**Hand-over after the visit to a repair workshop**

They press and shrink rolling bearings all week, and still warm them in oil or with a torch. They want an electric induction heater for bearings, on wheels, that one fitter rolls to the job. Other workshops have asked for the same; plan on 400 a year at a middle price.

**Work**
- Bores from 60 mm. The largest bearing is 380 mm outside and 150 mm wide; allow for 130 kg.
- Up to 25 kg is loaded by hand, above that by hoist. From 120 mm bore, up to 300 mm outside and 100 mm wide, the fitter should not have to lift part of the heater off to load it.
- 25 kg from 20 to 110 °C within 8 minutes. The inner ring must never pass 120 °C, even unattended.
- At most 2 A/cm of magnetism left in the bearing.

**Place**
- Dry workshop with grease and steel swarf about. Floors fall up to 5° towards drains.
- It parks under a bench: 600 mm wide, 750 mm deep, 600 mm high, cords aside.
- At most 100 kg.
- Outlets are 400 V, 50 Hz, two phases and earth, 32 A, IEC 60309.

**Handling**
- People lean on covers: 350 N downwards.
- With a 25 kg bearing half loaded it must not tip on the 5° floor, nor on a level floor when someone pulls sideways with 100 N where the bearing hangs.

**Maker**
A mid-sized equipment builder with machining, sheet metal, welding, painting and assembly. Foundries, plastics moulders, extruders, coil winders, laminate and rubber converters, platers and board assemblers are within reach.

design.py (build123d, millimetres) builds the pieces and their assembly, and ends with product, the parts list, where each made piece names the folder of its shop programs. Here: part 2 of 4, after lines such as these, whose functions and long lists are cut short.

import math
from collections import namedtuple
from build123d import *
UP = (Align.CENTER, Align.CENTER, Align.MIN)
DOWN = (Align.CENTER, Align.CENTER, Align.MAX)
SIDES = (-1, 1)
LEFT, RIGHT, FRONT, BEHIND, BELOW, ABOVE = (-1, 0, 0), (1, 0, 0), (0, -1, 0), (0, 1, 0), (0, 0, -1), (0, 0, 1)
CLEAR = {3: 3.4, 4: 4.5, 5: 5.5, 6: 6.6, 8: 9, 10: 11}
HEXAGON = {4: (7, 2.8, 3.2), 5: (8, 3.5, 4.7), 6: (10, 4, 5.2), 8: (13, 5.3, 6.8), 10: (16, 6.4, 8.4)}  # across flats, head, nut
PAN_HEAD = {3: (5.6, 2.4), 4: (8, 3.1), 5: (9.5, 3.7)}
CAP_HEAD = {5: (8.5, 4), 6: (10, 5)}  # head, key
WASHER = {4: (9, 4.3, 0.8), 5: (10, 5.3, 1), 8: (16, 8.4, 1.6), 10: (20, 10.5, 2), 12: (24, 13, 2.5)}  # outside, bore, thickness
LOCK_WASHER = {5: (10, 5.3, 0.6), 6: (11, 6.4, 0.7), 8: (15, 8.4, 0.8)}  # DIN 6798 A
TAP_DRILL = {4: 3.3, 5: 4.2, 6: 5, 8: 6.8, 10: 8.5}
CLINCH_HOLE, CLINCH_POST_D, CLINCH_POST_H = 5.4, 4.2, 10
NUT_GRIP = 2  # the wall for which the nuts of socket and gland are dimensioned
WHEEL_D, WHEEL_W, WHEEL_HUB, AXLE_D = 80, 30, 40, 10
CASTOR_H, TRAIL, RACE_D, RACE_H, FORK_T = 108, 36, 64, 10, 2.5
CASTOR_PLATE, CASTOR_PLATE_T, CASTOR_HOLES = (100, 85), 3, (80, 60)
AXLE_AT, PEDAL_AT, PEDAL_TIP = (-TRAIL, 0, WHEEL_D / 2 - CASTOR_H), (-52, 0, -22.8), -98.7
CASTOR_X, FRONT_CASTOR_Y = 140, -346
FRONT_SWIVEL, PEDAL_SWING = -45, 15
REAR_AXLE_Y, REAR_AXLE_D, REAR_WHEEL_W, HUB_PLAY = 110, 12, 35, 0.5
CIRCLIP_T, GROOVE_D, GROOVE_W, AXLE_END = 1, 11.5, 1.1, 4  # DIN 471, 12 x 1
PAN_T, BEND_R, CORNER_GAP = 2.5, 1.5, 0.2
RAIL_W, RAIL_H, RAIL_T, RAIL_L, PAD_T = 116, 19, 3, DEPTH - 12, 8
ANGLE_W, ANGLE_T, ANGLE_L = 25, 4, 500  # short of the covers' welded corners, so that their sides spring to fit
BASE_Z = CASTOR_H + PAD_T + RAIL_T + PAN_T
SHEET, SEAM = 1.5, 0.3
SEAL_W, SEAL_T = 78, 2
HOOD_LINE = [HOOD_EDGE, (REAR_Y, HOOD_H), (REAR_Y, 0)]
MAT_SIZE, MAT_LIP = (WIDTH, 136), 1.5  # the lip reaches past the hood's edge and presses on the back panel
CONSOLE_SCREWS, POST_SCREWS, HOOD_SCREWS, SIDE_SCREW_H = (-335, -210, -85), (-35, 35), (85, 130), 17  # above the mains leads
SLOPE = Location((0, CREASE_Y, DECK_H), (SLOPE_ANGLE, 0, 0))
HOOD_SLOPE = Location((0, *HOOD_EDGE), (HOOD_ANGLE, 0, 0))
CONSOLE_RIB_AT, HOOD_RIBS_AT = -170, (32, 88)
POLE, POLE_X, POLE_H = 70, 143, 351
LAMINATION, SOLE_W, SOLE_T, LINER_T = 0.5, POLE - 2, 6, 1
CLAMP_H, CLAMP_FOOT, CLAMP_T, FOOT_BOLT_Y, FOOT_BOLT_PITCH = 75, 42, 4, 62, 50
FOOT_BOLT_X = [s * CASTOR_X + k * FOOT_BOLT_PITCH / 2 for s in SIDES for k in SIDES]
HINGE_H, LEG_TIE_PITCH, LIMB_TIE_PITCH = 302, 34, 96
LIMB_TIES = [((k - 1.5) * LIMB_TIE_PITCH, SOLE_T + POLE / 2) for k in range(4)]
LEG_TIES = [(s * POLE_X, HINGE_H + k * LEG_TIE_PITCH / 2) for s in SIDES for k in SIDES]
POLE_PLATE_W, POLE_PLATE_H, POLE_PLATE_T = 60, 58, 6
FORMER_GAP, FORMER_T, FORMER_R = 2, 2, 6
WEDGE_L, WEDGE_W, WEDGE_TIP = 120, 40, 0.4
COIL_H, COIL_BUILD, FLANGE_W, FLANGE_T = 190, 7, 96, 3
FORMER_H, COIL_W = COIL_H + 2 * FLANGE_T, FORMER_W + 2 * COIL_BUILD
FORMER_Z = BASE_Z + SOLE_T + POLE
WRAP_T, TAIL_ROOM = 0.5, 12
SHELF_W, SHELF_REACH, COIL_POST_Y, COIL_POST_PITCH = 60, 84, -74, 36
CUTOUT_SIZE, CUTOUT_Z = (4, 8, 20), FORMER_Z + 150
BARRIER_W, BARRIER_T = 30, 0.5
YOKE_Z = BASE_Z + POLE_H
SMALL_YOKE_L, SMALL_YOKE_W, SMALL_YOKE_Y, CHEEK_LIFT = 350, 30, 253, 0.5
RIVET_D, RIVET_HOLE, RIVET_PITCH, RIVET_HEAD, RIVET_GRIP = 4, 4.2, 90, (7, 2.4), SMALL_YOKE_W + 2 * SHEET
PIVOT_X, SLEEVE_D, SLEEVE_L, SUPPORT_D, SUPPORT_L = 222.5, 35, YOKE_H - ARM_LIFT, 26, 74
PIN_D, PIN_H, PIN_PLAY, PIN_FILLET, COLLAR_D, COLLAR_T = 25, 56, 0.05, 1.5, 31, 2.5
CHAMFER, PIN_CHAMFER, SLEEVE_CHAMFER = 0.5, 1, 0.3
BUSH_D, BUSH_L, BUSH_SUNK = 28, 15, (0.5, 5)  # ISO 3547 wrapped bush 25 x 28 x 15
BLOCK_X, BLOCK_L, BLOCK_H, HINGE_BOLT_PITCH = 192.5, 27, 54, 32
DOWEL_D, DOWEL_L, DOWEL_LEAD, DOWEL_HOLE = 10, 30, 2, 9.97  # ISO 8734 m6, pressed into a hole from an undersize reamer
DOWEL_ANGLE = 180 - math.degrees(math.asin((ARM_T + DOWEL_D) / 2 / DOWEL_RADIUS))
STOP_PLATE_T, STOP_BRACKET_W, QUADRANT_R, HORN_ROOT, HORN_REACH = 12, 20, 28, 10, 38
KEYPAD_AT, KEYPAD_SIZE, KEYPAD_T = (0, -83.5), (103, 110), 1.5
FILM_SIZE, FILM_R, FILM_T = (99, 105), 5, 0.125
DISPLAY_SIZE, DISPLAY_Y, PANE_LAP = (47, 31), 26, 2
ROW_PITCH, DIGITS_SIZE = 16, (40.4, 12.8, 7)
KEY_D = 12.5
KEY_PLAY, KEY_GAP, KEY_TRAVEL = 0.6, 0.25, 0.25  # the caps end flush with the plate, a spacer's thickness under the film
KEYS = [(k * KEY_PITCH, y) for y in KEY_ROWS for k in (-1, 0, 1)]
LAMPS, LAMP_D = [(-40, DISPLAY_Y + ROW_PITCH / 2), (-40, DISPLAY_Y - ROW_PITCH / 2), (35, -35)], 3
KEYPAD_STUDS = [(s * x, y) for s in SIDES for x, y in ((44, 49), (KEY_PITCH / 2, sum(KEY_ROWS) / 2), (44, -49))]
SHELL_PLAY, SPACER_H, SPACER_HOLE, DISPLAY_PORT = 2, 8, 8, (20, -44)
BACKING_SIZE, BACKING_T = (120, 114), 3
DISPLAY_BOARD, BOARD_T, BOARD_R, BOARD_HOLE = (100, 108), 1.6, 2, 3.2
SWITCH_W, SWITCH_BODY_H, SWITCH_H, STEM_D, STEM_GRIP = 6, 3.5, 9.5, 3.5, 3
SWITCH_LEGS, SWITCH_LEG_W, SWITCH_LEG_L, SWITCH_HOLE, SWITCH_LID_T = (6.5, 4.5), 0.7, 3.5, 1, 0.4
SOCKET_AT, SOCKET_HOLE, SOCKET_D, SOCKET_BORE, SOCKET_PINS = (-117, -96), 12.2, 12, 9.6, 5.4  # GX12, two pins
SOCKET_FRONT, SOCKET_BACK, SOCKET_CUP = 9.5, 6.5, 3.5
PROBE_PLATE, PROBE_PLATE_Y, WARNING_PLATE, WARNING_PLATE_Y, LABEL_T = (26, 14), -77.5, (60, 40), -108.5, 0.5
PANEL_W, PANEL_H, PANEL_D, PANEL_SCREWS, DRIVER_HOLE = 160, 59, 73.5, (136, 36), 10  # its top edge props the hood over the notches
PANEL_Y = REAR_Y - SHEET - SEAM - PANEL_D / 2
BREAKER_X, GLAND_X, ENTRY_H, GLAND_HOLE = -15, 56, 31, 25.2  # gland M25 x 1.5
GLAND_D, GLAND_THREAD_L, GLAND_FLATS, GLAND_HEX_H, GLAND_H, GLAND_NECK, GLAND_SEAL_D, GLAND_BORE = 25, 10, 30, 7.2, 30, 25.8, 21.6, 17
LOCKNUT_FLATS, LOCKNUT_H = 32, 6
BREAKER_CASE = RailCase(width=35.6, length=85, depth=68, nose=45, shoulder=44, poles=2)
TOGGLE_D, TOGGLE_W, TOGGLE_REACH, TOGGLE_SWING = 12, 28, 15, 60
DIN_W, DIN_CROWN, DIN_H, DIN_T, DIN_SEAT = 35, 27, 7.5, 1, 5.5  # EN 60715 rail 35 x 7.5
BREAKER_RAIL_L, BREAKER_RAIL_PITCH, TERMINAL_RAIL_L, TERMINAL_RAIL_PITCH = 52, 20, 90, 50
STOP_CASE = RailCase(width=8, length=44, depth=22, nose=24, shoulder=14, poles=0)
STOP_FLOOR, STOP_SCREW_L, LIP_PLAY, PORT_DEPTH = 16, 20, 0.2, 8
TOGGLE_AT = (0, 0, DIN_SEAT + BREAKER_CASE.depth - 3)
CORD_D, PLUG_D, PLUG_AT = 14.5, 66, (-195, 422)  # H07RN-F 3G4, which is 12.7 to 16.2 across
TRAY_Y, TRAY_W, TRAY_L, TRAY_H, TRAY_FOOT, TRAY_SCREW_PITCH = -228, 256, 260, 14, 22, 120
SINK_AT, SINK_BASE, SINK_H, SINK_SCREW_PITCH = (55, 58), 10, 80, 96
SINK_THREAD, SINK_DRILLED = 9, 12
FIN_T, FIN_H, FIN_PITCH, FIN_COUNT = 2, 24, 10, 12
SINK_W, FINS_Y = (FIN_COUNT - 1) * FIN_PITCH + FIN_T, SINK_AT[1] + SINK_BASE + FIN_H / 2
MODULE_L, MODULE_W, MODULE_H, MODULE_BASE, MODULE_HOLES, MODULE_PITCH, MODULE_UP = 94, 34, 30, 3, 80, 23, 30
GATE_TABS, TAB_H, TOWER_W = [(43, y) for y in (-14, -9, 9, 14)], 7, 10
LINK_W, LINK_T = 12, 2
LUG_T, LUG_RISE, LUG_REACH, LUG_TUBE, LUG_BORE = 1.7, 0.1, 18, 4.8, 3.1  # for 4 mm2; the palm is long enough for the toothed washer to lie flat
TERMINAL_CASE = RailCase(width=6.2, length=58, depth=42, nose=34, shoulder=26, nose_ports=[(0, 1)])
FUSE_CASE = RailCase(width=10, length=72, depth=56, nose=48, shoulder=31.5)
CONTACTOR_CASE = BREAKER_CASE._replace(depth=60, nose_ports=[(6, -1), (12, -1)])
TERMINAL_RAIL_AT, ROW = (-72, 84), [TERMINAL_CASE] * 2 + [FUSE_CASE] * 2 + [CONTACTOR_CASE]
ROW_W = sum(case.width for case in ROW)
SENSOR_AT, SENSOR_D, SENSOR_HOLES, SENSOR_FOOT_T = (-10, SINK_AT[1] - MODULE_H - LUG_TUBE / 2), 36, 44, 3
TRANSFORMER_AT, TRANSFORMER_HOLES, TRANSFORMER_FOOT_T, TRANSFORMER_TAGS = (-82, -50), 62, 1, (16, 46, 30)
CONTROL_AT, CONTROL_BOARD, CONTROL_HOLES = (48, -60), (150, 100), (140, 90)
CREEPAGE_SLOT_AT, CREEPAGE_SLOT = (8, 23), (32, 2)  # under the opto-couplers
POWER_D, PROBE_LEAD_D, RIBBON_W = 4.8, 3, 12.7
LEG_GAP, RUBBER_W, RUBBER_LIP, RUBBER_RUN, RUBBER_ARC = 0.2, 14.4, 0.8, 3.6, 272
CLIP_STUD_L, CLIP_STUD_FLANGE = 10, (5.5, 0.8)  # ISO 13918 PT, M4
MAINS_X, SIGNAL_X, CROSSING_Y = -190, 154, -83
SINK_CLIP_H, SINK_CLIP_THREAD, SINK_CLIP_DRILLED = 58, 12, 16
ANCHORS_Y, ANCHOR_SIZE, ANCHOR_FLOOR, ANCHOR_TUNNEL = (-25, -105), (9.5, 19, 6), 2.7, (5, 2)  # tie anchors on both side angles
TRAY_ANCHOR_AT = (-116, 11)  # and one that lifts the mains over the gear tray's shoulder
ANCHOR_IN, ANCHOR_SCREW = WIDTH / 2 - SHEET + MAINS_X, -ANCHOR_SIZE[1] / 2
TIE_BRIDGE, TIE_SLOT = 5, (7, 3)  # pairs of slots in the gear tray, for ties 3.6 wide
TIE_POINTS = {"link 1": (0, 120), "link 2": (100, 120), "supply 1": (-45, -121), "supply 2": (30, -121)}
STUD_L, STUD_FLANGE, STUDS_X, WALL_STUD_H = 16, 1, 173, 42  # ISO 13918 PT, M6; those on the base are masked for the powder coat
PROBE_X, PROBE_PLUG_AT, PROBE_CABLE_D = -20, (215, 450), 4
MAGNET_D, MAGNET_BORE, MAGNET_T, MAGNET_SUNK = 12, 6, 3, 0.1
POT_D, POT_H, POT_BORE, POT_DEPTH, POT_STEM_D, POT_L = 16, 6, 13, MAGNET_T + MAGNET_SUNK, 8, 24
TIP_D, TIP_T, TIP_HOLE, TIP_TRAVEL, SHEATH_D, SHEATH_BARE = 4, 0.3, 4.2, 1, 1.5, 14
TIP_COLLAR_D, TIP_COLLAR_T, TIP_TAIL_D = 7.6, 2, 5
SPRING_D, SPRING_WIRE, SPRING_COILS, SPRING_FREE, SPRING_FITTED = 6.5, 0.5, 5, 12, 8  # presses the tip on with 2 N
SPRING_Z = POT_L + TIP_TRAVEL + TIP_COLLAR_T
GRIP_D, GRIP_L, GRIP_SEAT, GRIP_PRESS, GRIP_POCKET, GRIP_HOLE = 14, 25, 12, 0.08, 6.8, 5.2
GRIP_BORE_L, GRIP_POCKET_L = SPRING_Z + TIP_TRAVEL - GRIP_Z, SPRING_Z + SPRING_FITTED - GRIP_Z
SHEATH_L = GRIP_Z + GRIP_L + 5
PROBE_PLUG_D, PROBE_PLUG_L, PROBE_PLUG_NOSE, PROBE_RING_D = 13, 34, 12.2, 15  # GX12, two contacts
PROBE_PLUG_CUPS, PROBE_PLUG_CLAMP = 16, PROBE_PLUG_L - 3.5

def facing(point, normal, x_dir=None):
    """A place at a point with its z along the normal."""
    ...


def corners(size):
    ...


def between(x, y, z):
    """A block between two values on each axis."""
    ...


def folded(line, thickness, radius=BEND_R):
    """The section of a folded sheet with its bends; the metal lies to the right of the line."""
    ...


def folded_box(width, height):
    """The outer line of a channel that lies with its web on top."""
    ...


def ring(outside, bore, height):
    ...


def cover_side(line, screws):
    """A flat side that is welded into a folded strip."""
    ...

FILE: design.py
def make_hood_mat():
    """Saddle, base and hood are one turn round the core's limb, open only at the back panel.
    The mat seals that gap and covers the hood's whole slope, so that swarf, a tool or a sling finds no metal to close it."""
    return flat_plate(MAT_SIZE, SEAL_T)


def make_hood_side():
    return cover_side(HOOD_LINE, HOOD_SCREWS)


def make_rear_panel():
    """A channel: the outer wall holds the gland, the inner one the breaker's rail. Origin: middle of its underside."""
    line = [(PANEL_D / 2, PANEL_H), (PANEL_D / 2, 0), (-PANEL_D / 2, 0), (-PANEL_D / 2, PANEL_H)]
    with BuildPart() as panel:
        extrude(Plane.YZ * folded(line, SHEET), PANEL_W / 2, both=True)
        with GridLocations(*PANEL_SCREWS, 2, 2):
            Hole(CLEAR[4] / 2)
        with BuildSketch(Plane.XZ.offset(-PANEL_D / 2)):
            with Locations((GLAND_X, ENTRY_H)):
                Circle(GLAND_HOLE / 2)
            with Locations((BREAKER_X, ENTRY_H - BREAKER_CASE.width / 2 - 0.5)):
                Rectangle(BREAKER_CASE.nose + 1, PANEL_H, align=(Align.CENTER, Align.MIN))
            with Locations((BREAKER_X, ENTRY_H)), GridLocations(BREAKER_CASE.length - PORT_DEPTH, BREAKER_CASE.width / 2, 2, 2):
                Circle(DRIVER_HOLE / 2)  # in line with the breaker's terminal screws
        extrude(amount=SHEET, mode=Mode.SUBTRACT)
        with Locations([facing((BREAKER_X, -PANEL_D / 2, ENTRY_H + s * BREAKER_RAIL_PITCH / 2), FRONT) for s in SIDES]):
            Hole(CLINCH_HOLE / 2, SHEET)
    return panel.part


# ---------------------------------------------------------------- Keypad and plates


def keypad_openings(window, play=0):
    with BuildSketch(mode=Mode.PRIVATE) as openings:
        with Locations((0, DISPLAY_Y)):
            Rectangle(*window)
        with Locations(KEYS):
            Circle((KEY_D + KEY_PLAY + play) / 2)
        with Locations(LAMPS):
            Circle((CLEAR[LAMP_D] + play) / 2)
    return openings.sketch


def make_keypad_plate():
    with BuildPart() as plate:
        Box(*KEYPAD_SIZE, KEYPAD_T, align=UP)
        fillet(plate.edges().filter_by(Axis.Z), 1)
        extrude(keypad_openings([side + 2 * PANE_LAP + 0.6 for side in DISPLAY_SIZE]), KEYPAD_T, mode=Mode.SUBTRACT)
        with Locations(KEYPAD_STUDS):
            Hole(3 / 2)  # clinch studs M3
    return plate.part


def make_keypad_backing():
    """Spot-welded under the console, either way up; it makes up for the keypad's openings."""
    with BuildPart() as backing:
        with BuildSketch():
            RectangleRounded(*BACKING_SIZE, 5)
            add(keypad_openings([side + SHELL_PLAY for side in DISPLAY_SIZE], SHELL_PLAY), mode=Mode.SUBTRACT)
            with Locations(KEYPAD_STUDS):
                Circle(SPACER_HOLE / 2, mode=Mode.SUBTRACT)
            with Locations([(-x, y) for x, y in LAMPS]):
                Circle((CLEAR[LAMP_D] + SHELL_PLAY) / 2, mode=Mode.SUBTRACT)
        extrude(amount=BACKING_T)
    return backing.part


def make_keypad_spacer():
    """The adhesive layer under the film, open at keys, lamps and digits."""
    with BuildPart() as spacer:
        with BuildSketch():
            RectangleRounded(*FILM_SIZE, FILM_R)
            add(keypad_openings(DISPLAY_SIZE), mode=Mode.SUBTRACT)
        extrude(amount=KEY_GAP)
    return spacer.part


def make_keypad_film():
    """Clear and unpierced, so that it seals the keypad; the keys are pressed through it."""
    with BuildPart() as film:
        with BuildSketch():
            RectangleRounded(*FILM_SIZE, FILM_R)
        extrude(amount=FILM_T)
    return film.part


def flat_plate(size, thickness):
    with BuildPart() as plate:
        with BuildSketch():
            RectangleRounded(*size, 1)
        extrude(amount=thickness)
    return plate.part


def make_display_window():
    return flat_plate([side + 2 * PANE_LAP for side in DISPLAY_SIZE], KEYPAD_T)


def make_warning_plate():
    return flat_plate(WARNING_PLATE, LABEL_T)


def make_probe_plate():
    return flat_plate(PROBE_PLATE, LABEL_T)


def board(size, holes):
    with BuildPart() as part:
        with BuildSketch():
            RectangleRounded(*size, BOARD_R)
            with Locations(holes):
                Circle(BOARD_HOLE / 2, mode=Mode.SUBTRACT)
        extrude(amount=BOARD_T)
    return part.part


def make_display_board():
    with BuildPart() as part:
        add(board(DISPLAY_BOARD, KEYPAD_STUDS))
        with Locations(KEYS), GridLocations(*SWITCH_LEGS, 2, 2):
            Hole(SWITCH_HOLE / 2)
    return part.part


# ---------------------------------------------------------------- Power and control gear

TERMINAL_RAIL_SCREWS = [(TERMINAL_RAIL_AT[0] + s * TERMINAL_RAIL_PITCH / 2, TERMINAL_RAIL_AT[1]) for s in SIDES]
SENSOR_SCREWS = [(SENSOR_AT[0], SENSOR_AT[1] + s * SENSOR_HOLES / 2) for s in SIDES]
TRANSFORMER_SCREWS = [(TRANSFORMER_AT[0] + s * TRANSFORMER_HOLES / 2, TRANSFORMER_AT[1]) for s in SIDES]
TRAY_NUTS = [*TERMINAL_RAIL_SCREWS, *SENSOR_SCREWS, *TRANSFORMER_SCREWS, (TRAY_ANCHOR_AT[0] - ANCHOR_SCREW, TRAY_ANCHOR_AT[1])]
SINK_SCREWS = [(SINK_AT[0] + s * SINK_SCREW_PITCH / 2, SINK_AT[1] + SINK_BASE / 2) for s in SIDES]


def make_control_board():
    with BuildPart() as part:
        add(board(CONTROL_BOARD, corners(CONTROL_HOLES)))
        with BuildSketch():
            with Locations(CREEPAGE_SLOT_AT):
                SlotOverall(*CREEPAGE_SLOT, rotation=90)
        extrude(amount=BOARD_T, mode=Mode.SUBTRACT)
    return part.part


def make_gear_tray():
    """A top hat that carries the electrics as one unit. Origin: middle of its top."""
    foot, edge = SHEET - TRAY_H, TRAY_W / 2
    line = [(-edge - TRAY_FOOT, foot), (-edge, foot), (-edge, 0), (edge, 0), (edge, foot), (edge + TRAY_FOOT, foot)]
    with BuildPart() as tray:
        extrude(Plane.XZ * folded(line, SHEET), TRAY_L / 2, both=True)
        with BuildSketch():
            with GridLocations(2 * CASTOR_X, TRAY_SCREW_PITCH, 2, 2):
                SlotOverall(CLEAR[4] + 2, CLEAR[4])
            with Locations(TRAY_NUTS):
                Circle(CLINCH_HOLE / 2)
            with Locations(CONTROL_AT), GridLocations(*CONTROL_HOLES, 2, 2):
                Circle(CLINCH_POST_D / 2)
            with Locations(SINK_SCREWS):
                Circle(CLEAR[4] / 2)
            with Locations((SINK_AT[0], FINS_Y)):  # air rises between the fins
                RectangleRounded(SINK_W - 6, FIN_H - 4, 3)
            with Locations(*TIE_POINTS.values()), GridLocations(0, TIE_BRIDGE + TIE_SLOT[1], 1, 2):
                SlotOverall(*TIE_SLOT)
        extrude(amount=-TRAY_H, mode=Mode.SUBTRACT)
    return tray.part


def make_heat_sink():
    """A length of finned profile, standing on end. Origin: middle of the lower edge of its flat face."""
    with BuildPart() as sink:
        with BuildSketch():
            Rectangle(SINK_W, SINK_BASE, align=(Align.CENTER, Align.MIN))
            with GridLocations(FIN_PITCH, 0, FIN_COUNT, 1):
                Rectangle(FIN_T, SINK_BASE + FIN_H, align=(Align.CENTER, Align.MIN))
        extrude(amount=SINK_H)
        with Locations([facing((s * MODULE_HOLES / 2, 0, MODULE_UP), FRONT) for s in SIDES]):
            Hole(6 / 2, SINK_BASE)  # M6, through between two fins
        with Locations([facing((s * SINK_SCREW_PITCH / 2, SINK_BASE / 2, 0), BELOW) for s in SIDES]):
            Hole(4 / 2, SINK_THREAD)  # M4
            Hole(TAP_DRILL[4] / 2, SINK_DRILLED)
        with Locations(facing((SINK_W / 2, SINK_BASE / 2, SINK_CLIP_H), RIGHT)):  # for the clip of the lead to the coils
            Hole(5 / 2, SINK_CLIP_THREAD)  # M5
            Hole(TAP_DRILL[5] / 2, SINK_CLIP_DRILLED)
    return sink.part


def make_thyristor_link():
    """Joins the outer cathode and anode, so that the pair is antiparallel."""
    with BuildPart() as link:
        with BuildSketch():
            RectangleRounded(MODULE_PITCH + LINK_W, LINK_W, 2)
            with GridLocations(MODULE_PITCH, 0, 2, 1):
                Circle(CLEAR[5] / 2, mode=Mode.SUBTRACT)
        extrude(amount=LINK_T)
    return link.part


# ---------------------------------------------------------------- Probe


def make_probe_pot():
    """Leads the magnet's flux back to the work, and guides the sprung thermocouple. Origin: on the rim."""
    with BuildPart() as pot:
        Cylinder(POT_D / 2, POT_H, align=UP)
        Cylinder((POT_STEM_D + GRIP_PRESS) / 2, POT_L, align=UP)  # knurled, so that the grip stays on when hot; drawn smooth
        chamfer(pot.edges().sort_by(Axis.Z)[-1], CHAMFER)
        with Locations(facing((0, 0, 0), BELOW)):
            CounterBoreHole(TIP_HOLE / 2, POT_BORE / 2, POT_DEPTH)
    return pot.part


def make_probe_grip():
    """The first step of its bore stops the thermocouple's collar, the second seats the spring."""
    with BuildPart() as grip:
        Cylinder(GRIP_D / 2, GRIP_L, align=UP)
        Cylinder(POT_STEM_D / 2, GRIP_BORE_L, align=UP, mode=Mode.SUBTRACT)
        ends = grip.edges().filter_by(GeomType.CIRCLE).group_by(Axis.Z)
        chamfer(ends[0] + ends[-1], CHAMFER)
        with Locations(facing((0, 0, 0), BELOW)):
            CounterBoreHole(GRIP_HOLE / 2, GRIP_POCKET / 2, GRIP_POCKET_L)
    return grip.part


def make_probe_spring():
    """Drawn as a tube"""
    return ring(SPRING_D, SPRING_D - 2 * SPRING_WIRE, SPRING_FITTED)


# ---------------------------------------------------------------- Bought: fasteners


def hexagon(flats, height):
    with BuildPart() as part:
        Cylinder(0.578 * flats, height, align=UP)
        chamfer(part.edges().filter_by(GeomType.CIRCLE), 0.06 * flats)
        with BuildSketch():
            RegularPolygon(flats / 2, 6, major_radius=False)
        extrude(amount=height, mode=Mode.INTERSECT)
    return part.part


def shank(d, length):
    with BuildPart() as part:
        Cylinder(d / 2, length, align=DOWN)
        chamfer(part.edges().sort_by(Axis.Z)[0], min(0.12 * d, 0.6))
    return part.part


def make_hex_bolt(d, length):
    with BuildPart() as bolt:
        add([hexagon(*HEXAGON[d][:2]), shank(d, length)])
    return bolt.part


def tapped_hexagon(d, flats, height):
    with BuildPart() as nut:
        add(hexagon(flats, height))
        Hole(d / 2)
    return nut.part


def make_nut(d):
    return tapped_hexagon(d, HEXAGON[d][0], HEXAGON[d][2])


def make_flange_nut():
    """DIN 6923 M8; the teeth under its flange are left off"""
    with BuildPart() as nut:
        add(hexagon(HEXAGON[8][0], 8))
        Cylinder(17.9 / 2, 1.2, align=UP)
        with Locations((0, 0, 1.2)):
            Cone(17.9 / 2, 6, 1.2, align=UP)
        Hole(8 / 2)
    return nut.part


def make_washer(d):
    return ring(*WASHER[d])


def make_lock_washer(d):
    """Drawn pressed flat and without its teeth"""
    return ring(*LOCK_WASHER[d])


def make_pan_screw(d, length):
    head, height = PAN_HEAD[d]
    with BuildPart() as screw:
        Cylinder(head / 2, height, align=UP)
        fillet(screw.edges().sort_by(Axis.Z)[-1], 0.55 * height)
        add(shank(d, length))
        with BuildSketch(Plane.XY.offset(height)):
            Rectangle(d, 0.22 * d)
            Rectangle(0.22 * d, d)
        extrude(amount=-0.55 * height, mode=Mode.SUBTRACT)
    return screw.part


def make_cap_screw(d, length):
    head, key = CAP_HEAD[d]
    with BuildPart() as screw:
        Cylinder(head / 2, d, align=UP)
        chamfer(screw.edges().sort_by(Axis.Z)[-1], 0.09 * d)
        add(shank(d, length))
        with BuildSketch(Plane.XY.offset(d)):
            RegularPolygon(key / 2, 6, major_radius=False)
        extrude(amount=-0.55 * d, mode=Mode.SUBTRACT)
    return screw.part


def make_stop_dowel():
    """ISO 8734, 10 m6 x 30. Origin: on its leading end."""
    with BuildPart() as dowel:
        with Locations((0, 0, DOWEL_LEAD)):
            Cylinder(DOWEL_D / 2, DOWEL_L - DOWEL_LEAD, align=UP)
        fillet(dowel.edges().sort_by(Axis.Z)[-1], 0.08 * DOWEL_D)
        Cone(DOWEL_D / 2 - DOWEL_LEAD * math.tan(math.radians(15)), DOWEL_D / 2, DOWEL_LEAD, align=UP)
    return dowel.part


def make_rivet():
    """As set. Origin: under one head."""
    (head, height), middle = RIVET_HEAD, -RIVET_GRIP / 2
    with BuildPart() as rivet:
        with BuildSketch(Plane.XZ):
            with BuildLine():
                side = Polyline((0, height), (0, middle), (RIVET_D / 2, middle), (RIVET_D / 2, 0), (head / 2, 0))
                TangentArc(side @ 0, side @ 1, tangent=(1, 0))
            make_face()
        revolve(axis=Axis.Z)
        mirror(about=Plane.XY.offset(middle))
    return rivet.part


def make_clinch_nut():
    """Self-clinching nut M4."""
    with BuildPart() as nut:
        Cylinder(7.9 / 2, 2, align=UP)
        Cylinder(CLINCH_HOLE / 2, 0.9, align=DOWN)
        Hole(4 / 2)
    return nut.part


def make_keypad_stud():
    """Self-clinching stud M3 x 6."""
    with BuildPart() as stud:
        add(shank(3, 6), rotation=(180, 0, 0))
    return stud.part


def make_earth_stud():
    with BuildPart() as stud:
        add(shank(6, STUD_L), rotation=(180, 0, 0))
        Cylinder(7.5 / 2, STUD_FLANGE, align=UP)
    return stud.part


def make_clip_stud():
    with BuildPart() as stud:
        add(shank(4, CLIP_STUD_L), rotation=(180, 0, 0))
        Cylinder(CLIP_STUD_FLANGE[0] / 2, CLIP_STUD_FLANGE[1], align=UP)
    return stud.part


def make_hinge_bush():
    with BuildPart() as bush:
        add(ring(BUSH_D, PIN_D, BUSH_L))
        chamfer(bush.edges().filter_by(GeomType.CIRCLE), 0.3)
    return bush.part


# ---------------------------------------------------------------- Bought: castors and wheels


def make_castor_plate():
    crown = CASTOR_PLATE_T + RACE_H + FORK_T
    with BuildPart() as plate:
        Box(*CASTOR_PLATE, CASTOR_PLATE_T, align=DOWN)
        fillet(plate.edges().filter_by(Axis.Z), 2.5 * CASTOR_PLATE_T)
        with GridLocations(*CASTOR_HOLES, 2, 2):
            Hole(CLEAR[8] / 2)
        with Locations((0, 0, -CASTOR_PLATE_T)):  # upper ball race and king pin
            Cone(0.46 * RACE_D, 0.36 * RACE_D, 0.45 * RACE_H, align=DOWN)
            Cylinder(AXLE_D / 2 + 1, RACE_H + FORK_T + 0.2, align=DOWN)
        with Locations((0, 0, -crown - 0.2)):
            Cone(0.6 * AXLE_D, 0.8 * AXLE_D + 1, 0.3 * AXLE_D, align=DOWN)
        Cylinder(0.8 * AXLE_D, CASTOR_PLATE_T, mode=Mode.SUBTRACT)
    return plate.part

def make_castor_fork():
    top, outside = -CASTOR_PLATE_T - RACE_H, WHEEL_HUB + 2 * FORK_T
    with BuildPart() as fork:
        extrude(Pos(0, 0, top) * (Plane.YZ * folded(folded_box(outside, CASTOR_H), FORK_T, 1.5 * FORK_T)), WHEEL_D, both=True)
        with BuildSketch(Plane.XZ) as outline:
            ear = (PEDAL_AT[0] - 7, PEDAL_AT[2] + 5)
            toe = [(-TRAIL - 15, AXLE_AT[2] - 13), (-TRAIL + 6, AXLE_AT[2] - 13)]
            Polygon((RACE_D / 2, top - RACE_H), (RACE_D / 2, top), (-RACE_D / 2, top), ear, *toe, align=None)
            fillet(outline.vertices().group_by(Axis.Y)[0], 10)
        extrude(amount=outside, both=True, mode=Mode.INTERSECT)
        # the crown is open above the pedal and its rivet
        add(between((-WHEEL_D, -RACE_D / 2), (-WHEEL_HUB / 2, WHEEL_HUB / 2), (top - 3 * FORK_T, top)), mode=Mode.SUBTRACT)
        with Locations(facing(PEDAL_AT, BEHIND)):
            Cylinder(2.5, outside + 2)
        with Locations((0, 0, top)):  # lower ball race
            Cone(RACE_D / 2 - 0.5, 0.46 * RACE_D, 0.5 * RACE_H, align=UP)
            Cylinder(AXLE_D / 2 + 1.1, 3 * RACE_H, mode=Mode.SUBTRACT)
        with Locations(facing(AXLE_AT, BEHIND)):
            Cylinder(AXLE_D / 2, outside + 1.6 * AXLE_D)
        with Locations([facing((-TRAIL, s * outside / 2, AXLE_AT[2]), (0, s, 0)) for s in SIDES]):
            add(hexagon(1.6 * AXLE_D, 0.65 * AXLE_D))
    return fork.part


def make_castor_wheel():
    with BuildPart() as wheel:
        with Locations(facing(AXLE_AT, BEHIND)):
            Cylinder(WHEEL_D / 2, WHEEL_W)
            fillet(wheel.edges().filter_by(GeomType.CIRCLE), 0.16 * WHEEL_W)
            with Locations([(0, 0, s * WHEEL_W / 2) for s in SIDES]):
                Cylinder(0.38 * WHEEL_D, 0.06 * WHEEL_W, mode=Mode.SUBTRACT)
                Cylinder(0.33 * WHEEL_D, 0.6 * WHEEL_W, mode=Mode.SUBTRACT)
            Cylinder(0.9 * AXLE_D + 2, WHEEL_HUB - 0.4)
            Hole(AXLE_D / 2 + 0.1)
    return wheel.part


def make_castor_pedal():
    x, _, z = PEDAL_AT
    with BuildPart() as pedal:
        with BuildSketch(Plane.XZ):
            add(folded([(PEDAL_TIP - 1, z - 6.7), (x - 14.4, z - 0.7), (x, z + 1.3)], 2.6))
            with Locations((x, z)):
                Circle(4)
                Circle(2.6, mode=Mode.SUBTRACT)
        extrude(amount=WHEEL_HUB / 2 - 0.4, both=True)
    return pedal.part


def make_rear_wheel():
    """Origin: in its middle."""
    with BuildPart() as wheel:
        Cylinder(WHEEL_D / 2, REAR_WHEEL_W)
        fillet(wheel.edges().filter_by(GeomType.CIRCLE), 0.1 * REAR_WHEEL_W)
        with Locations([(0, 0, s * REAR_WHEEL_W / 2) for s in SIDES]):
            Cylinder(0.42 * WHEEL_D, 0.6 * REAR_WHEEL_W, mode=Mode.SUBTRACT)
        Cylinder(REAR_AXLE_D, WHEEL_HUB)
        Hole(REAR_AXLE_D / 2 + 0.1)
    return wheel.part


def make_axle_circlip():
    """Sprung into its groove, the gap toward -y."""
    inner, back, lug, lug_w, gap, hole = GROOVE_D / 2, 1.8, 3.3, 3.4, 3.3, 1.7
    across = (gap + lug_w) / 2
    with BuildPart() as circlip:
        with BuildSketch() as flat:
            with Locations((0, 0.2 * back)):
                Circle(inner + 0.8 * back)
            with Locations([(s * across, -0.6 * inner) for s in SIDES]):
                Rectangle(lug_w, inner + lug, align=(Align.CENTER, Align.MAX))
            Circle(inner + lug, mode=Mode.INTERSECT)
            Circle(inner, mode=Mode.SUBTRACT)
            Rectangle(gap, inner + 2 * lug, align=(Align.CENTER, Align.MAX), mode=Mode.SUBTRACT)
            fillet(flat.vertices(), 0.15 * back)
            with Locations([(s * across, -math.sqrt((inner + lug - hole) ** 2 - across**2)) for s in SIDES]):
                Circle(hole / 2, mode=Mode.SUBTRACT)  # for the pliers
        extrude(amount=CIRCLIP_T)
    return circlip.part


# ---------------------------------------------------------------- Bought: switchgear and wiring


def make_din_rail(length, pitch):
    edge = DIN_CROWN / 2 - DIN_T
    line = [(-DIN_W / 2, DIN_H), (-edge, DIN_H), (-edge, DIN_T), (edge, DIN_T), (edge, DIN_H), (DIN_W / 2, DIN_H)]
    with BuildPart() as rail:
        extrude(Plane.YZ * folded(line, DIN_T, 0.8), length / 2, both=True)
        with GridLocations(pitch, 0, 2, 1):
            Hole(CLEAR[4] / 2)
    return rail.part


def main_port(case, end, pole=0):
    """The floor of a pole's wire port."""
    return (pole + 0.5) * case.width / case.poles - case.width / 2, end * (case.length / 2 - PORT_DEPTH), DIN_SEAT + 0.55 * case.shoulder


def nose_port(case, k):
    x, end = case.nose_ports[k]
    return x, end * (case.nose / 2 - PORT_DEPTH), DIN_SEAT + (case.shoulder + case.depth) / 2


def rail_device(case):
    """A case for a 35 mm rail that runs along x, with a screw over each wire port."""
    ports = [(main_port(case, end, pole), min(0.75 * case.width, 9), case.shoulder) for pole in range(case.poles) for end in SIDES]
    ports += [(nose_port(case, k), 4.5, case.depth) for k in range(len(case.nose_ports))]
    with BuildPart() as device:
        Box(case.width, case.length, DIN_SEAT + case.shoulder, align=UP)
        Box(case.width, case.nose, DIN_SEAT + case.depth, align=UP)
        Box(case.width, DIN_W - 3, DIN_SEAT, align=UP, mode=Mode.SUBTRACT)
        with Locations((0, 0, DIN_SEAT)):
            Box(case.width, DIN_W + LIP_PLAY, DIN_T + LIP_PLAY, align=DOWN, mode=Mode.SUBTRACT)
        for (x, y, z), width, top in ports:
            middle = y + math.copysign(PORT_DEPTH / 2, y)
            with Locations((x, middle, z)):
                Box(width, PORT_DEPTH, width, mode=Mode.SUBTRACT)
            with Locations((x, middle, DIN_SEAT + top)):
                Cylinder(0.36 * width, 4, align=DOWN, mode=Mode.SUBTRACT)
    return device.part


def make_rail_terminal():
    """One wire in front, two behind."""
    return rail_device(TERMINAL_CASE)


def make_fuse_terminal():
    return rail_device(FUSE_CASE)


def make_contactor():
    """The coil's two ports are in the nose."""
    with BuildPart() as case:
        add(rail_device(CONTACTOR_CASE))
        with Locations((0, 0, DIN_SEAT + CONTACTOR_CASE.depth)):  # window of the contacts' flag
            Box(8, 4, 1, align=DOWN, mode=Mode.SUBTRACT)
    return case.part


def make_breaker():
    with BuildPart() as case:
        add(rail_device(BREAKER_CASE))
        with Locations(facing(TOGGLE_AT, RIGHT)):  # the toggle's pocket and pin
            Cylinder(TOGGLE_D / 2 + 0.3, TOGGLE_W + 0.4, mode=Mode.SUBTRACT)
            Cylinder(1.5, BREAKER_CASE.width)
    return case.part


def make_breaker_toggle():
    """Drawn switched off."""
    with BuildPart() as toggle:
        with BuildSketch(Plane.YZ):
            with Locations(Location((0, TOGGLE_AT[2]), TOGGLE_SWING / 2)):
                Circle(TOGGLE_D / 2)
                RectangleRounded(5, TOGGLE_REACH, 1, align=(Align.CENTER, Align.MIN))
                Circle(1.55, mode=Mode.SUBTRACT)
        extrude(amount=TOGGLE_W / 2, both=True)
    return toggle.part


def make_end_stop():
    """Its screw bears on the rail's web and draws the lips up under the flanges."""
    with BuildPart() as stop:
        add(rail_device(STOP_CASE))
        with Locations((0, 0, STOP_FLOOR)):
            Cylinder(3, STOP_SCREW_L, align=UP, mode=Mode.SUBTRACT)
            Hole(3 / 2)  # M3
    return stop.part


def make_thyristor_base():
    with BuildPart() as base:
        Box(MODULE_L, MODULE_W, MODULE_BASE, align=UP)
        with GridLocations(MODULE_HOLES, 0, 2, 1):
            Hole(6.4 / 2)
    return base.part


def make_thyristor_module():
    with BuildPart() as case:
        with Locations((0, 0, MODULE_H - 1)):
            Box(MODULE_HOLES - 13, MODULE_W - 1, MODULE_H - 1 - MODULE_BASE, align=DOWN)
            with GridLocations(0, MODULE_W - 1 - TOWER_W, 1, 2):  # the gate tabs stand on towers beside the fixing screw
                Box(MODULE_L / 2, TOWER_W, MODULE_H - 1 - MODULE_BASE, align=(Align.MIN, Align.CENTER, Align.MAX))
            with GridLocations(MODULE_PITCH, 0, 3, 1):
                Hole(5 / 2, 10)  # M5
    return case.part


def make_thyristor_terminals():
    with BuildPart() as terminals:
        with Locations((0, 0, MODULE_H - 1)):
            with GridLocations(MODULE_PITCH, 0, 3, 1):
                Box(12.5, 17, 1, align=UP)
                Cylinder(5 / 2, 1, align=UP, mode=Mode.SUBTRACT)
            with Locations(GATE_TABS):
                Box(2.8, 0.8, TAB_H, align=UP)
    return terminals.part


def make_lug(hole, reach=LUG_REACH, tube=LUG_TUBE, bore=LUG_BORE):
    """Tubular lug; the wire leaves along +x."""
    with BuildPart() as lug:
        with BuildSketch():
            Circle(5)
            Rectangle(reach - 7, tube + 1, align=(Align.MIN, Align.CENTER))
            Circle(hole / 2, mode=Mode.SUBTRACT)
        extrude(amount=LUG_T)
        with Locations(facing((reach, 0, tube / 2 + LUG_RISE), LEFT)):
            add(ring(tube, bore, 8))
    return lug.part


def make_current_transformer():
    """A potted ring on a foot; the load's lead passes through it along x."""
    with BuildPart() as sensor:
        with BuildSketch(Plane.YZ):
            Rectangle(24, MODULE_UP, align=(Align.CENTER, Align.MIN))
            Rectangle(SENSOR_HOLES + 10, SENSOR_FOOT_T, align=(Align.CENTER, Align.MIN))
            with Locations((0, MODULE_UP)):
                Circle(SENSOR_D / 2)
                Circle(6, mode=Mode.SUBTRACT)
        extrude(amount=7, both=True)
        with GridLocations(0, SENSOR_HOLES, 1, 2):
            Hole(CLEAR[4] / 2)
    return sensor.part


def make_control_transformer():
    """EI 48 in a clamp frame: primary tags at +y, secondary at -y."""
    pitch, span, height = TRANSFORMER_TAGS
    with BuildPart() as transformer:
        Box(TRANSFORMER_HOLES + 12, 22, TRANSFORMER_FOOT_T, align=UP)
        Box(50, 22, 42, align=UP)
        with BuildSketch(Plane.XY.offset(9)):
            RectangleRounded(31, span - 6, 4)
        extrude(amount=24)
        with Locations((0, 0, height)), GridLocations(pitch, 0, 2, 1):
            Box(2.8, span, 0.8)
        with GridLocations(TRANSFORMER_HOLES, 0, 2, 1):
            Hole(CLEAR[4] / 2)
    return transformer.part


def make_thermal_cutout():
    with BuildPart() as cutout:
        Box(*CUTOUT_SIZE, align=UP)
        fillet(cutout.edges().filter_by(Axis.Z), 1)
    return cutout.part


def clip_axis(clip):
    """The height of a clip's bundle over the face that it is screwed to."""
    return clip.bore / 2 + clip.liner + clip.band


def clip_seat(clip, place):
    return place * Pos(clip.screw, 0, 2 * clip.band + LEG_GAP)


def make_cable_clip(clip):
    """A P-clip. Origin: under the bundle, which runs along y."""
    loop, bend, end = clip_axis(clip) - clip.band / 2, clip.bend + clip.band / 2, clip.screw + clip.width / 2
    lower, upper = clip.band / 2, 1.5 * clip.band + LEG_GAP
    fall = math.asin((clip_axis(clip) - upper - bend) / (loop + bend))
    neck = (loop + bend) * math.cos(fall)
    with BuildPart() as band:
        with BuildLine(Plane.XZ) as path:
            Line((end, lower), (0, lower))
            CenterArc((0, clip_axis(clip)), loop, -90, -270 - math.degrees(fall))
            CenterArc((neck, upper + bend), bend, 180 - math.degrees(fall), 90 + math.degrees(fall))
            Line((neck, upper), (end, upper))
        with BuildSketch(Plane((end, 0, lower), BEHIND, LEFT)):
            Rectangle(clip.width, clip.band)
        sweep(path=path.line)
        with Locations((clip.screw, 0)):
            Hole(clip.hole / 2)
        fillet(band.edges().filter_by(Axis.Z).group_by(Axis.X)[-1], 0.4 * clip.width)
    return band.part


def make_ribbon_clip(clip):
    """A flat loop, which its nut closes on the ribbon. Origin: under the ribbon, which runs along y."""
    end = clip.screw + clip.width / 2
    with BuildPart() as band:
        with BuildSketch(Plane.XZ):
            Rectangle(end, 2 * clip.band + LEG_GAP, align=Align.MIN)
            with Locations((0, clip_axis(clip))):
                SlotCenterToCenter(RIBBON_W, 2 * clip_axis(clip))
                SlotCenterToCenter(RIBBON_W, clip.bore, mode=Mode.SUBTRACT)
            with Locations((0, clip.band)):
                Rectangle(end, LEG_GAP, align=Align.MIN, mode=Mode.SUBTRACT)
        extrude(amount=clip.width / 2, both=True)
        with Locations((clip.screw, 0)):
            Hole(clip.hole / 2)
        fillet(band.edges().filter_by(Axis.Z).group_by(Axis.X)[-1], 0.4 * clip.width)
    return band.part


def make_clip_liner(clip):
    """A rubber channel that grips the band's edges; the screw presses its lips flat."""
    with BuildPart() as liner:
        with BuildSketch(Plane.YZ) as channel:
            with Locations((0, -RUBBER_LIP)):
                Rectangle(RUBBER_W, RUBBER_LIP + clip.band + clip.liner, align=(Align.CENTER, Align.MIN))
                Rectangle(clip.width - 4, RUBBER_LIP, align=(Align.CENTER, Align.MIN), mode=Mode.SUBTRACT)
            with Locations((0, clip.band / 2)):
                Rectangle(clip.width + 0.1, clip.band + 0.1, mode=Mode.SUBTRACT)
        extrude(amount=RUBBER_RUN)
        revolve(channel.sketch, Axis((0, 0, clip_axis(clip)), BEHIND), RUBBER_ARC)
        split(bisect_by=Plane.XY)
    return liner.part


def make_tie_anchor():
    """Origin: under its tunnel, through which the tie passes along x."""
    width, length, height = ANCHOR_SIZE
    with BuildPart() as anchor:
        with BuildSketch():
            with Locations((0, ANCHOR_SCREW / 2)):
                RectangleRounded(width, length, 1)
            with Locations((0, ANCHOR_SCREW)):
                Circle(CLEAR[4] / 2, mode=Mode.SUBTRACT)
        extrude(amount=ANCHOR_FLOOR)
        with BuildSketch():
            RectangleRounded(width, length / 2, 1)
        extrude(amount=height)
        with Locations((0, 0, ANCHOR_FLOOR)):
            Box(width, *ANCHOR_TUNNEL, align=UP, mode=Mode.SUBTRACT)
    return anchor.part


def make_gland_body():
    """Origin: on the wall's outer face."""
    with BuildPart() as body:
        add(shank(GLAND_D, GLAND_THREAD_L))
        Cylinder(GLAND_D / 2, 1, align=UP)
        with Locations((0, 0, 1)):
            Cylinder(GLAND_NECK / 2, 0.66 * GLAND_H - 1, align=UP)
            add(hexagon(GLAND_FLATS, GLAND_HEX_H - 1))
        Hole(GLAND_BORE / 2 + 0.4)
        with Locations((0, 0, GLAND_HEX_H)):
            Cylinder(GLAND_SEAL_D / 2, GLAND_H, align=UP, mode=Mode.SUBTRACT)
    return body.part


def make_gland_seal():
    """The ring under the hexagon, and the cord's seal as it is before the dome nut squeezes it onto the cord"""
    bore, outside = GLAND_BORE / 2, GLAND_SEAL_D / 2 - 0.05
    with BuildPart() as seal:
        with BuildSketch(Plane.XZ):
            Polygon((bore, GLAND_HEX_H), (outside, GLAND_HEX_H), (outside, 0.7 * GLAND_H), (bore + 0.6, 0.93 * GLAND_H), (bore, 0.93 * GLAND_H), align=None)
        revolve(axis=Axis.Z)
        add(ring(GLAND_FLATS, GLAND_HOLE, 1))
    return seal.part


def make_gland_dome_nut():
    low, thread, mouth = GLAND_HEX_H + 1, GLAND_NECK / 2 + 0.05, GLAND_BORE / 2 + 0.7
    with BuildPart() as nut:
        with Locations((0, 0, low)):
            add(hexagon(GLAND_FLATS, 0.64 * GLAND_H - low))
        Hole(thread)
        with BuildSketch(Plane.XZ):
            with BuildLine():
                wall = Polyline((mouth + 0.5, GLAND_H), (mouth, GLAND_H), (mouth, 0.93 * GLAND_H), (GLAND_SEAL_D / 2, 0.7 * GLAND_H + 0.1),
                                (thread, 0.67 * GLAND_H), (thread, low), (0.48 * GLAND_FLATS, low), (0.48 * GLAND_FLATS, 0.7 * GLAND_H))
                RadiusArc(wall @ 1, wall @ 0, -0.42 * GLAND_FLATS)
            make_face()
        revolve(axis=Axis.Z)
    return nut.part


def make_gland_locknut():
    with BuildPart() as nut:
        with Locations((0, 0, -NUT_GRIP - LOCKNUT_H)):
            add(tapped_hexagon(GLAND_D + 0.1, LOCKNUT_FLATS, LOCKNUT_H))
    return nut.part


def make_mains_plug():
    """IEC 60309, 32 A, two poles and earth. Origin: where the cord enters."""
    r = PLUG_D / 2
    with BuildPart() as plug:
        with BuildSketch(Plane.XZ):
            Polygon((0, 0), (14, 0), (18, 22), (24, 26), (r, 70), (r, 104), (28.5, 104), (28.5, 150), (25.5, 150), (25.5, 106), (0, 106), align=None)
        revolve(axis=Axis.Z)
        for angle, d in ((0, 8), (120, 6), (240, 6)):
            with Locations(Rot(0, 0, angle) * Pos(12.5, 0, 106)):
                Cylinder(d / 2, 42, align=UP)
    return plug.part


# ---------------------------------------------------------------- Bought: controls


def make_key_switch():
    """Its four legs are kinked, so that it holds in the board until it is soldered."""
    leg = [(-0.55, 1.3), (-0.55, 1), (-0.15, 1), (-0.15, 0), (-0.05, -1), (-0.15, -2), (-0.1, -SWITCH_LEG_L),
           (0.1, -SWITCH_LEG_L), (0.15, -2), (0.25, -1), (0.15, 0), (0.15, 1.3)]
    with BuildPart() as body:
        Box(SWITCH_W, SWITCH_W, SWITCH_BODY_H - SWITCH_LID_T, align=UP)
        with Locations((0, 0, SWITCH_BODY_H)):
            Box(SWITCH_W - 0.3, SWITCH_W - 0.3, SWITCH_LID_T, align=DOWN)
            with GridLocations(0.76 * SWITCH_W, 0.76 * SWITCH_W, 2, 2):  # the pegs that rivet the lid on
                Cylinder(0.07 * SWITCH_W, 0.2, align=UP)
            Hole(STEM_D / 2 + 0.1, 1.3)
        with BuildSketch(*[Plane.XZ.offset(s * SWITCH_LEGS[1] / 2) for s in SIDES]):
            with Locations((SWITCH_LEGS[0] / 2, 0)):
                Polygon(*leg, align=None)
            mirror(about=Plane.YZ)
        extrude(amount=SWITCH_LEG_W / 2, both=True)
    return body.part


def make_key_stem():
    with BuildPart() as stem:
        with Locations((0, 0, SWITCH_H)):
            Cylinder(STEM_D / 2, SWITCH_H - SWITCH_BODY_H + 0.8, align=DOWN)
        chamfer(stem.edges().sort_by(Axis.Z)[-1], 0.15)
    return stem.part


def make_key_cap():
    """Origin: on the stem's tip."""
    with BuildPart() as cap:
        with Locations((0, 0, -STEM_GRIP)):
            Cylinder(KEY_D / 2, STEM_GRIP + KEYPAD_T, align=UP)
        fillet(cap.edges().sort_by(Axis.Z)[-1], 0.6)
        Cylinder(STEM_D / 2, STEM_GRIP, align=DOWN, mode=Mode.SUBTRACT)
    return cap.part


def make_led_display():
    with BuildPart() as digits:
        Box(*DIGITS_SIZE, align=UP)
    return digits.part


def make_led_lamp():
    """3 mm lamp on a 5 mm spacer."""
    with BuildPart() as lamp:
        Cylinder(LAMP_D / 2, 10.2, align=UP)
        fillet(lamp.edges().sort_by(Axis.Z)[-1], 1.3)
        Cylinder(2, 6, align=UP)
    return lamp.part


def make_probe_socket():
    """Origin: on the flange, which lies against the back of the sheet."""
    with BuildPart() as shell:
        Cylinder(SOCKET_D / 2, SOCKET_FRONT, align=UP)
        chamfer(shell.edges().sort_by(Axis.Z)[-1], 0.4)
        Cylinder(SOCKET_D / 2, SOCKET_BACK, align=DOWN)
        Cylinder(15 / 2, 2, align=DOWN)
        Hole(SOCKET_BORE / 2)
        with Locations((0, SOCKET_BORE / 2)):  # the slot for the plug's key
            Box(2.2, 1.2, SOCKET_FRONT, align=UP, mode=Mode.SUBTRACT)
    return shell.part


def make_socket_insert():
    with BuildPart() as insert:
        with Locations((0, 0, 1)):
            Cylinder(SOCKET_BORE / 2 - 0.03, SOCKET_BACK + 1, align=DOWN)
        with GridLocations(SOCKET_PINS, 0, 2, 1):
            Hole(0.53)
    return insert.part


def make_socket_pins():
    with BuildPart() as pins:
        with Locations((0, 0, SOCKET_FRONT - 2)), GridLocations(SOCKET_PINS, 0, 2, 1):
            Cylinder(0.5, SOCKET_FRONT - 2 + SOCKET_BACK + SOCKET_CUP, align=DOWN)
    return pins.part


def make_socket_nut():
    with BuildPart() as nut:
        with BuildSketch(Plane.XY.offset(NUT_GRIP)):
            RegularPolygon(14 / 2, 6, major_radius=False)
            Circle(SOCKET_D / 2 + 0.04, mode=Mode.SUBTRACT)
        extrude(amount=2)
    return nut.part


def make_probe_magnet():
    return ring(MAGNET_D, MAGNET_BORE, MAGNET_T)


def make_thermocouple():
    """A thin shoe on a thin sheath, which follows the work within three seconds. Origin: on the shoe."""
    with BuildPart() as sheath:
        Cylinder(TIP_D / 2, TIP_T, align=UP)
        Cylinder(SHEATH_D / 2, SHEATH_BARE, align=UP)
        with Locations((0, 0, SPRING_Z)):  # the sleeve that slides in the pot, its collar, and the tail that grips the cable
            Cylinder(TIP_D / 2, SPRING_Z - SHEATH_BARE, align=DOWN)
            Cylinder(TIP_COLLAR_D / 2, TIP_COLLAR_T, align=DOWN)
            Cylinder(TIP_TAIL_D / 2, SHEATH_L - SPRING_Z, align=UP)
    return sheath.part


def make_probe_plug():
    """Origin: on its mating end."""
    nose, body, neck = SOCKET_BORE / 2 - 0.15, PROBE_PLUG_D / 2, PROBE_CABLE_D / 2 + 2.5
    with BuildPart() as plug:
        with BuildSketch(Plane.XZ):
            Polygon((0, 0), (nose, 0), (nose, PROBE_PLUG_NOSE), (body, PROBE_PLUG_NOSE), (body, PROBE_PLUG_L - 11),
                    (neck, PROBE_PLUG_L - 8), (neck, PROBE_PLUG_L), (0, PROBE_PLUG_L), align=None)
        revolve(axis=Axis.Z)
        with Locations((0, nose - 0.2)):  # key
            Box(1.8, 0.9, SOCKET_FRONT - 1, align=UP)
        with Locations((0, 0, PROBE_PLUG_CLAMP)):  # cable clamp
            Box(PROBE_PLUG_D, 5, 5)
        with Locations((0, 0, PROBE_PLUG_L)):
            Hole(PROBE_CABLE_D / 2, PROBE_PLUG_L - PROBE_PLUG_CUPS)
        with GridLocations(SOCKET_PINS, 0, 2, 1):
            Cylinder(0.53, SOCKET_FRONT - 1, align=UP, mode=Mode.SUBTRACT)
    return plug.part


def make_probe_plug_ring():
    with BuildPart() as nut:
        with BuildSketch(Plane.XY.offset(PROBE_PLUG_NOSE)):
            Circle(PROBE_RING_D / 2)
            Circle(SOCKET_BORE / 2, mode=Mode.SUBTRACT)
            with PolarLocations(PROBE_RING_D / 2, 20, start_angle=9):
                Rectangle(0.7, 0.8, mode=Mode.SUBTRACT)
        extrude(amount=1 - SOCKET_FRONT)
        Cylinder(SOCKET_D / 2, PROBE_PLUG_NOSE - 2, align=UP, mode=Mode.SUBTRACT)
    return nut.part


def make_display_standoff():
    with BuildPart() as standoff:
        add(tapped_hexagon(3, 5.5, SPACER_H), rotation=(0, 0, 30))
    return standoff.part


# ---------------------------------------------------------------- Places

BASE = Pos(0, 0, BASE_Z)
YOKE = Pos(0, 0, YOKE_Z)
PIVOT = YOKE * Pos(PIVOT_X, 0)
STOP_BRACKET = PIVOT * Location((0, 0, -STOP_PLATE_T), (0, 0, DOWEL_ANGLE))
SWIVELS = [Pos(s * CASTOR_X, FRONT_CASTOR_Y, CASTOR_H) for s in SIDES]
FORKS = [place * Rot(0, 0, FRONT_SWIVEL) for place in SWIVELS]
CASTOR_SEATS = [place * facing((x, y, -CASTOR_PLATE_T), BELOW) for place in SWIVELS for x, y in corners(CASTOR_HOLES)]
AXLE_HALVES = [facing((0, REAR_AXLE_Y, WHEEL_D / 2), (s, 0, 0), (0, s, 0)) for s in SIDES]
ON_CLIP_WASHER, ON_WASHER, ON_HINGE_WASHER = (Pos(0, 0, WASHER[d][2]) for d in (4, 8, 10))
ON_LOCK = {d: Pos(0, 0, thickness) for d, (_, _, thickness) in LOCK_WASHER.items()}
CLAMP_Y = (POLE / 2 + LINER_T, POLE / 2)  # front and rear
FOOT_TOPS = [BASE * Pos(x, s * FOOT_BOLT_Y, CLAMP_T) for s in SIDES for x in FOOT_BOLT_X]
FOOT_UNDERSIDES = [place * facing((0, 0, -CLAMP_T - PAN_T - RAIL_T), BELOW) for place in FOOT_TOPS]
TIE_FRONTS, TIE_BACKS = (
    [BASE * facing((x, s * y, h), (0, s, 0)) for ties, y in ((LIMB_TIES, clamp + CLAMP_T), (LEG_TIES, POLE / 2 + POLE_PLATE_T)) for x, h in ties]
    for s, clamp in zip(SIDES, CLAMP_Y)
)
ON_INSULATOR = Pos(0, 0, LINER_T)
SMALL_YOKE = Pos(0, SMALL_YOKE_Y, SMALL_YOKE_W / 2)
FORMERS = [Pos(s * POLE_X, 0, FORMER_Z) for s in SIDES]
WRAP_X = POLE_X + COIL_W / 2 + WRAP_T
CUTOUTS = [Pos(s * (WRAP_X + BARRIER_T + CUTOUT_SIZE[0] / 2), 0, CUTOUT_Z) for s in SIDES]
WEDGE_PAIR = [facing((POLE / 2 + FORMER_GAP, 0, FORMER_H - WEDGE_L / 2), LEFT, BELOW), facing((POLE / 2, 0, FORMER_H - WEDGE_L / 2), RIGHT, ABOVE)]  # glued, driven
COIL_POSTS = [place * Pos(s * COIL_POST_PITCH / 2, COIL_POST_Y, FLANGE_T) for place in FORMERS for s in SIDES]
LEFT_START, LEFT_FINISH, RIGHT_START, RIGHT_FINISH = range(len(COIL_POSTS))
TAIL_LUGS = [post * Location((0, 0, HEXAGON[5][2]), (0, 0, 90)) for post in COIL_POSTS]
LEAD_LUGS = [post * Location((0, 0, HEXAGON[5][2] + LUG_T), (0, 0, turn)) for post, turn in zip(COIL_POSTS, (-90, 0, -90, -90))]
PLATE_FACES = (-POLE / 2 - POLE_PLATE_T, POLE / 2)
HINGE_SEATS = [BASE * facing((BLOCK_X, s * (POLE / 2 + POLE_PLATE_T), HINGE_H + k * HINGE_BOLT_PITCH / 2), (0, s, 0)) for s in SIDES for k in SIDES]

RIBS = [BASE * SLOPE * Pos(0, CONSOLE_RIB_AT), *[BASE * HOOD_SLOPE * Pos(0, at) for at in HOOD_RIBS_AT]]
KEYPAD = BASE * SLOPE * Pos(*KEYPAD_AT)
DISPLAY_TOP = KEYPAD * Pos(0, 0, -SHEET - SPACER_H)
SOCKET = BASE * SLOPE * Pos(*SOCKET_AT, -SHEET)

PANEL = BASE * Pos(0, PANEL_Y)
GLAND = PANEL * facing((GLAND_X, PANEL_D / 2, ENTRY_H), BEHIND, RIGHT)
BREAKER_RAIL = PANEL * facing((BREAKER_X, SHEET - PANEL_D / 2, ENTRY_H), BEHIND, ABOVE)
ON_RAIL = Pos(0, 0, DIN_H - DIN_SEAT)
BREAKER = BREAKER_RAIL * ON_RAIL
BREAKER_RAIL_HOLES = [BREAKER_RAIL * Pos(s * BREAKER_RAIL_PITCH / 2, 0) for s in SIDES]
PLUG = facing((*PLUG_AT, PLUG_D / 2), FRONT)

TRAY = BASE * Pos(0, TRAY_Y, TRAY_H)
TERMINAL_RAIL = TRAY * Pos(*TERMINAL_RAIL_AT)
ROW_PLACES = [TERMINAL_RAIL * ON_RAIL * Pos(sum(left.width for left in ROW[:k]) + (case.width - ROW_W) / 2, 0) for k, case in enumerate(ROW)]
L1, L2, FUSE_1, FUSE_2, CONTACTOR = range(len(ROW))
END_STOPS = [rail * Pos(s * (row + STOP_CASE.width) / 2, 0) for rail, row in ((BREAKER_RAIL, BREAKER_CASE.width), (TERMINAL_RAIL, ROW_W)) for s in SIDES]
MODULE = TRAY * facing((*SINK_AT, MODULE_UP), FRONT, RIGHT)
POWER_LUGS = [MODULE * Location((-MODULE_PITCH, 0, MODULE_H), (0, 0, 180)), MODULE * Location((0, 0, MODULE_H + LINK_T), (0, 0, 90))]
MODULE_SEATS = [MODULE * Pos(s * MODULE_HOLES / 2, 0, MODULE_BASE) for s in SIDES]
TERMINAL_SEATS = [MODULE * Pos(k * MODULE_PITCH, 0, MODULE_H + grip) for k, grip in ((-1, LUG_T), (0, LINK_T + LUG_T), (1, LINK_T))]
SENSOR = TRAY * Pos(*SENSOR_AT)
TRANSFORMER = TRAY * Pos(*TRANSFORMER_AT)
CONTROL = TRAY * Pos(*CONTROL_AT, CLINCH_POST_H - SHEET)
ANCHORS = [*[BASE * Pos(x, y, ANGLE_T) for x in (MAINS_X, -MAINS_X) for y in ANCHORS_Y], TRAY * Location(TRAY_ANCHOR_AT, 90)]
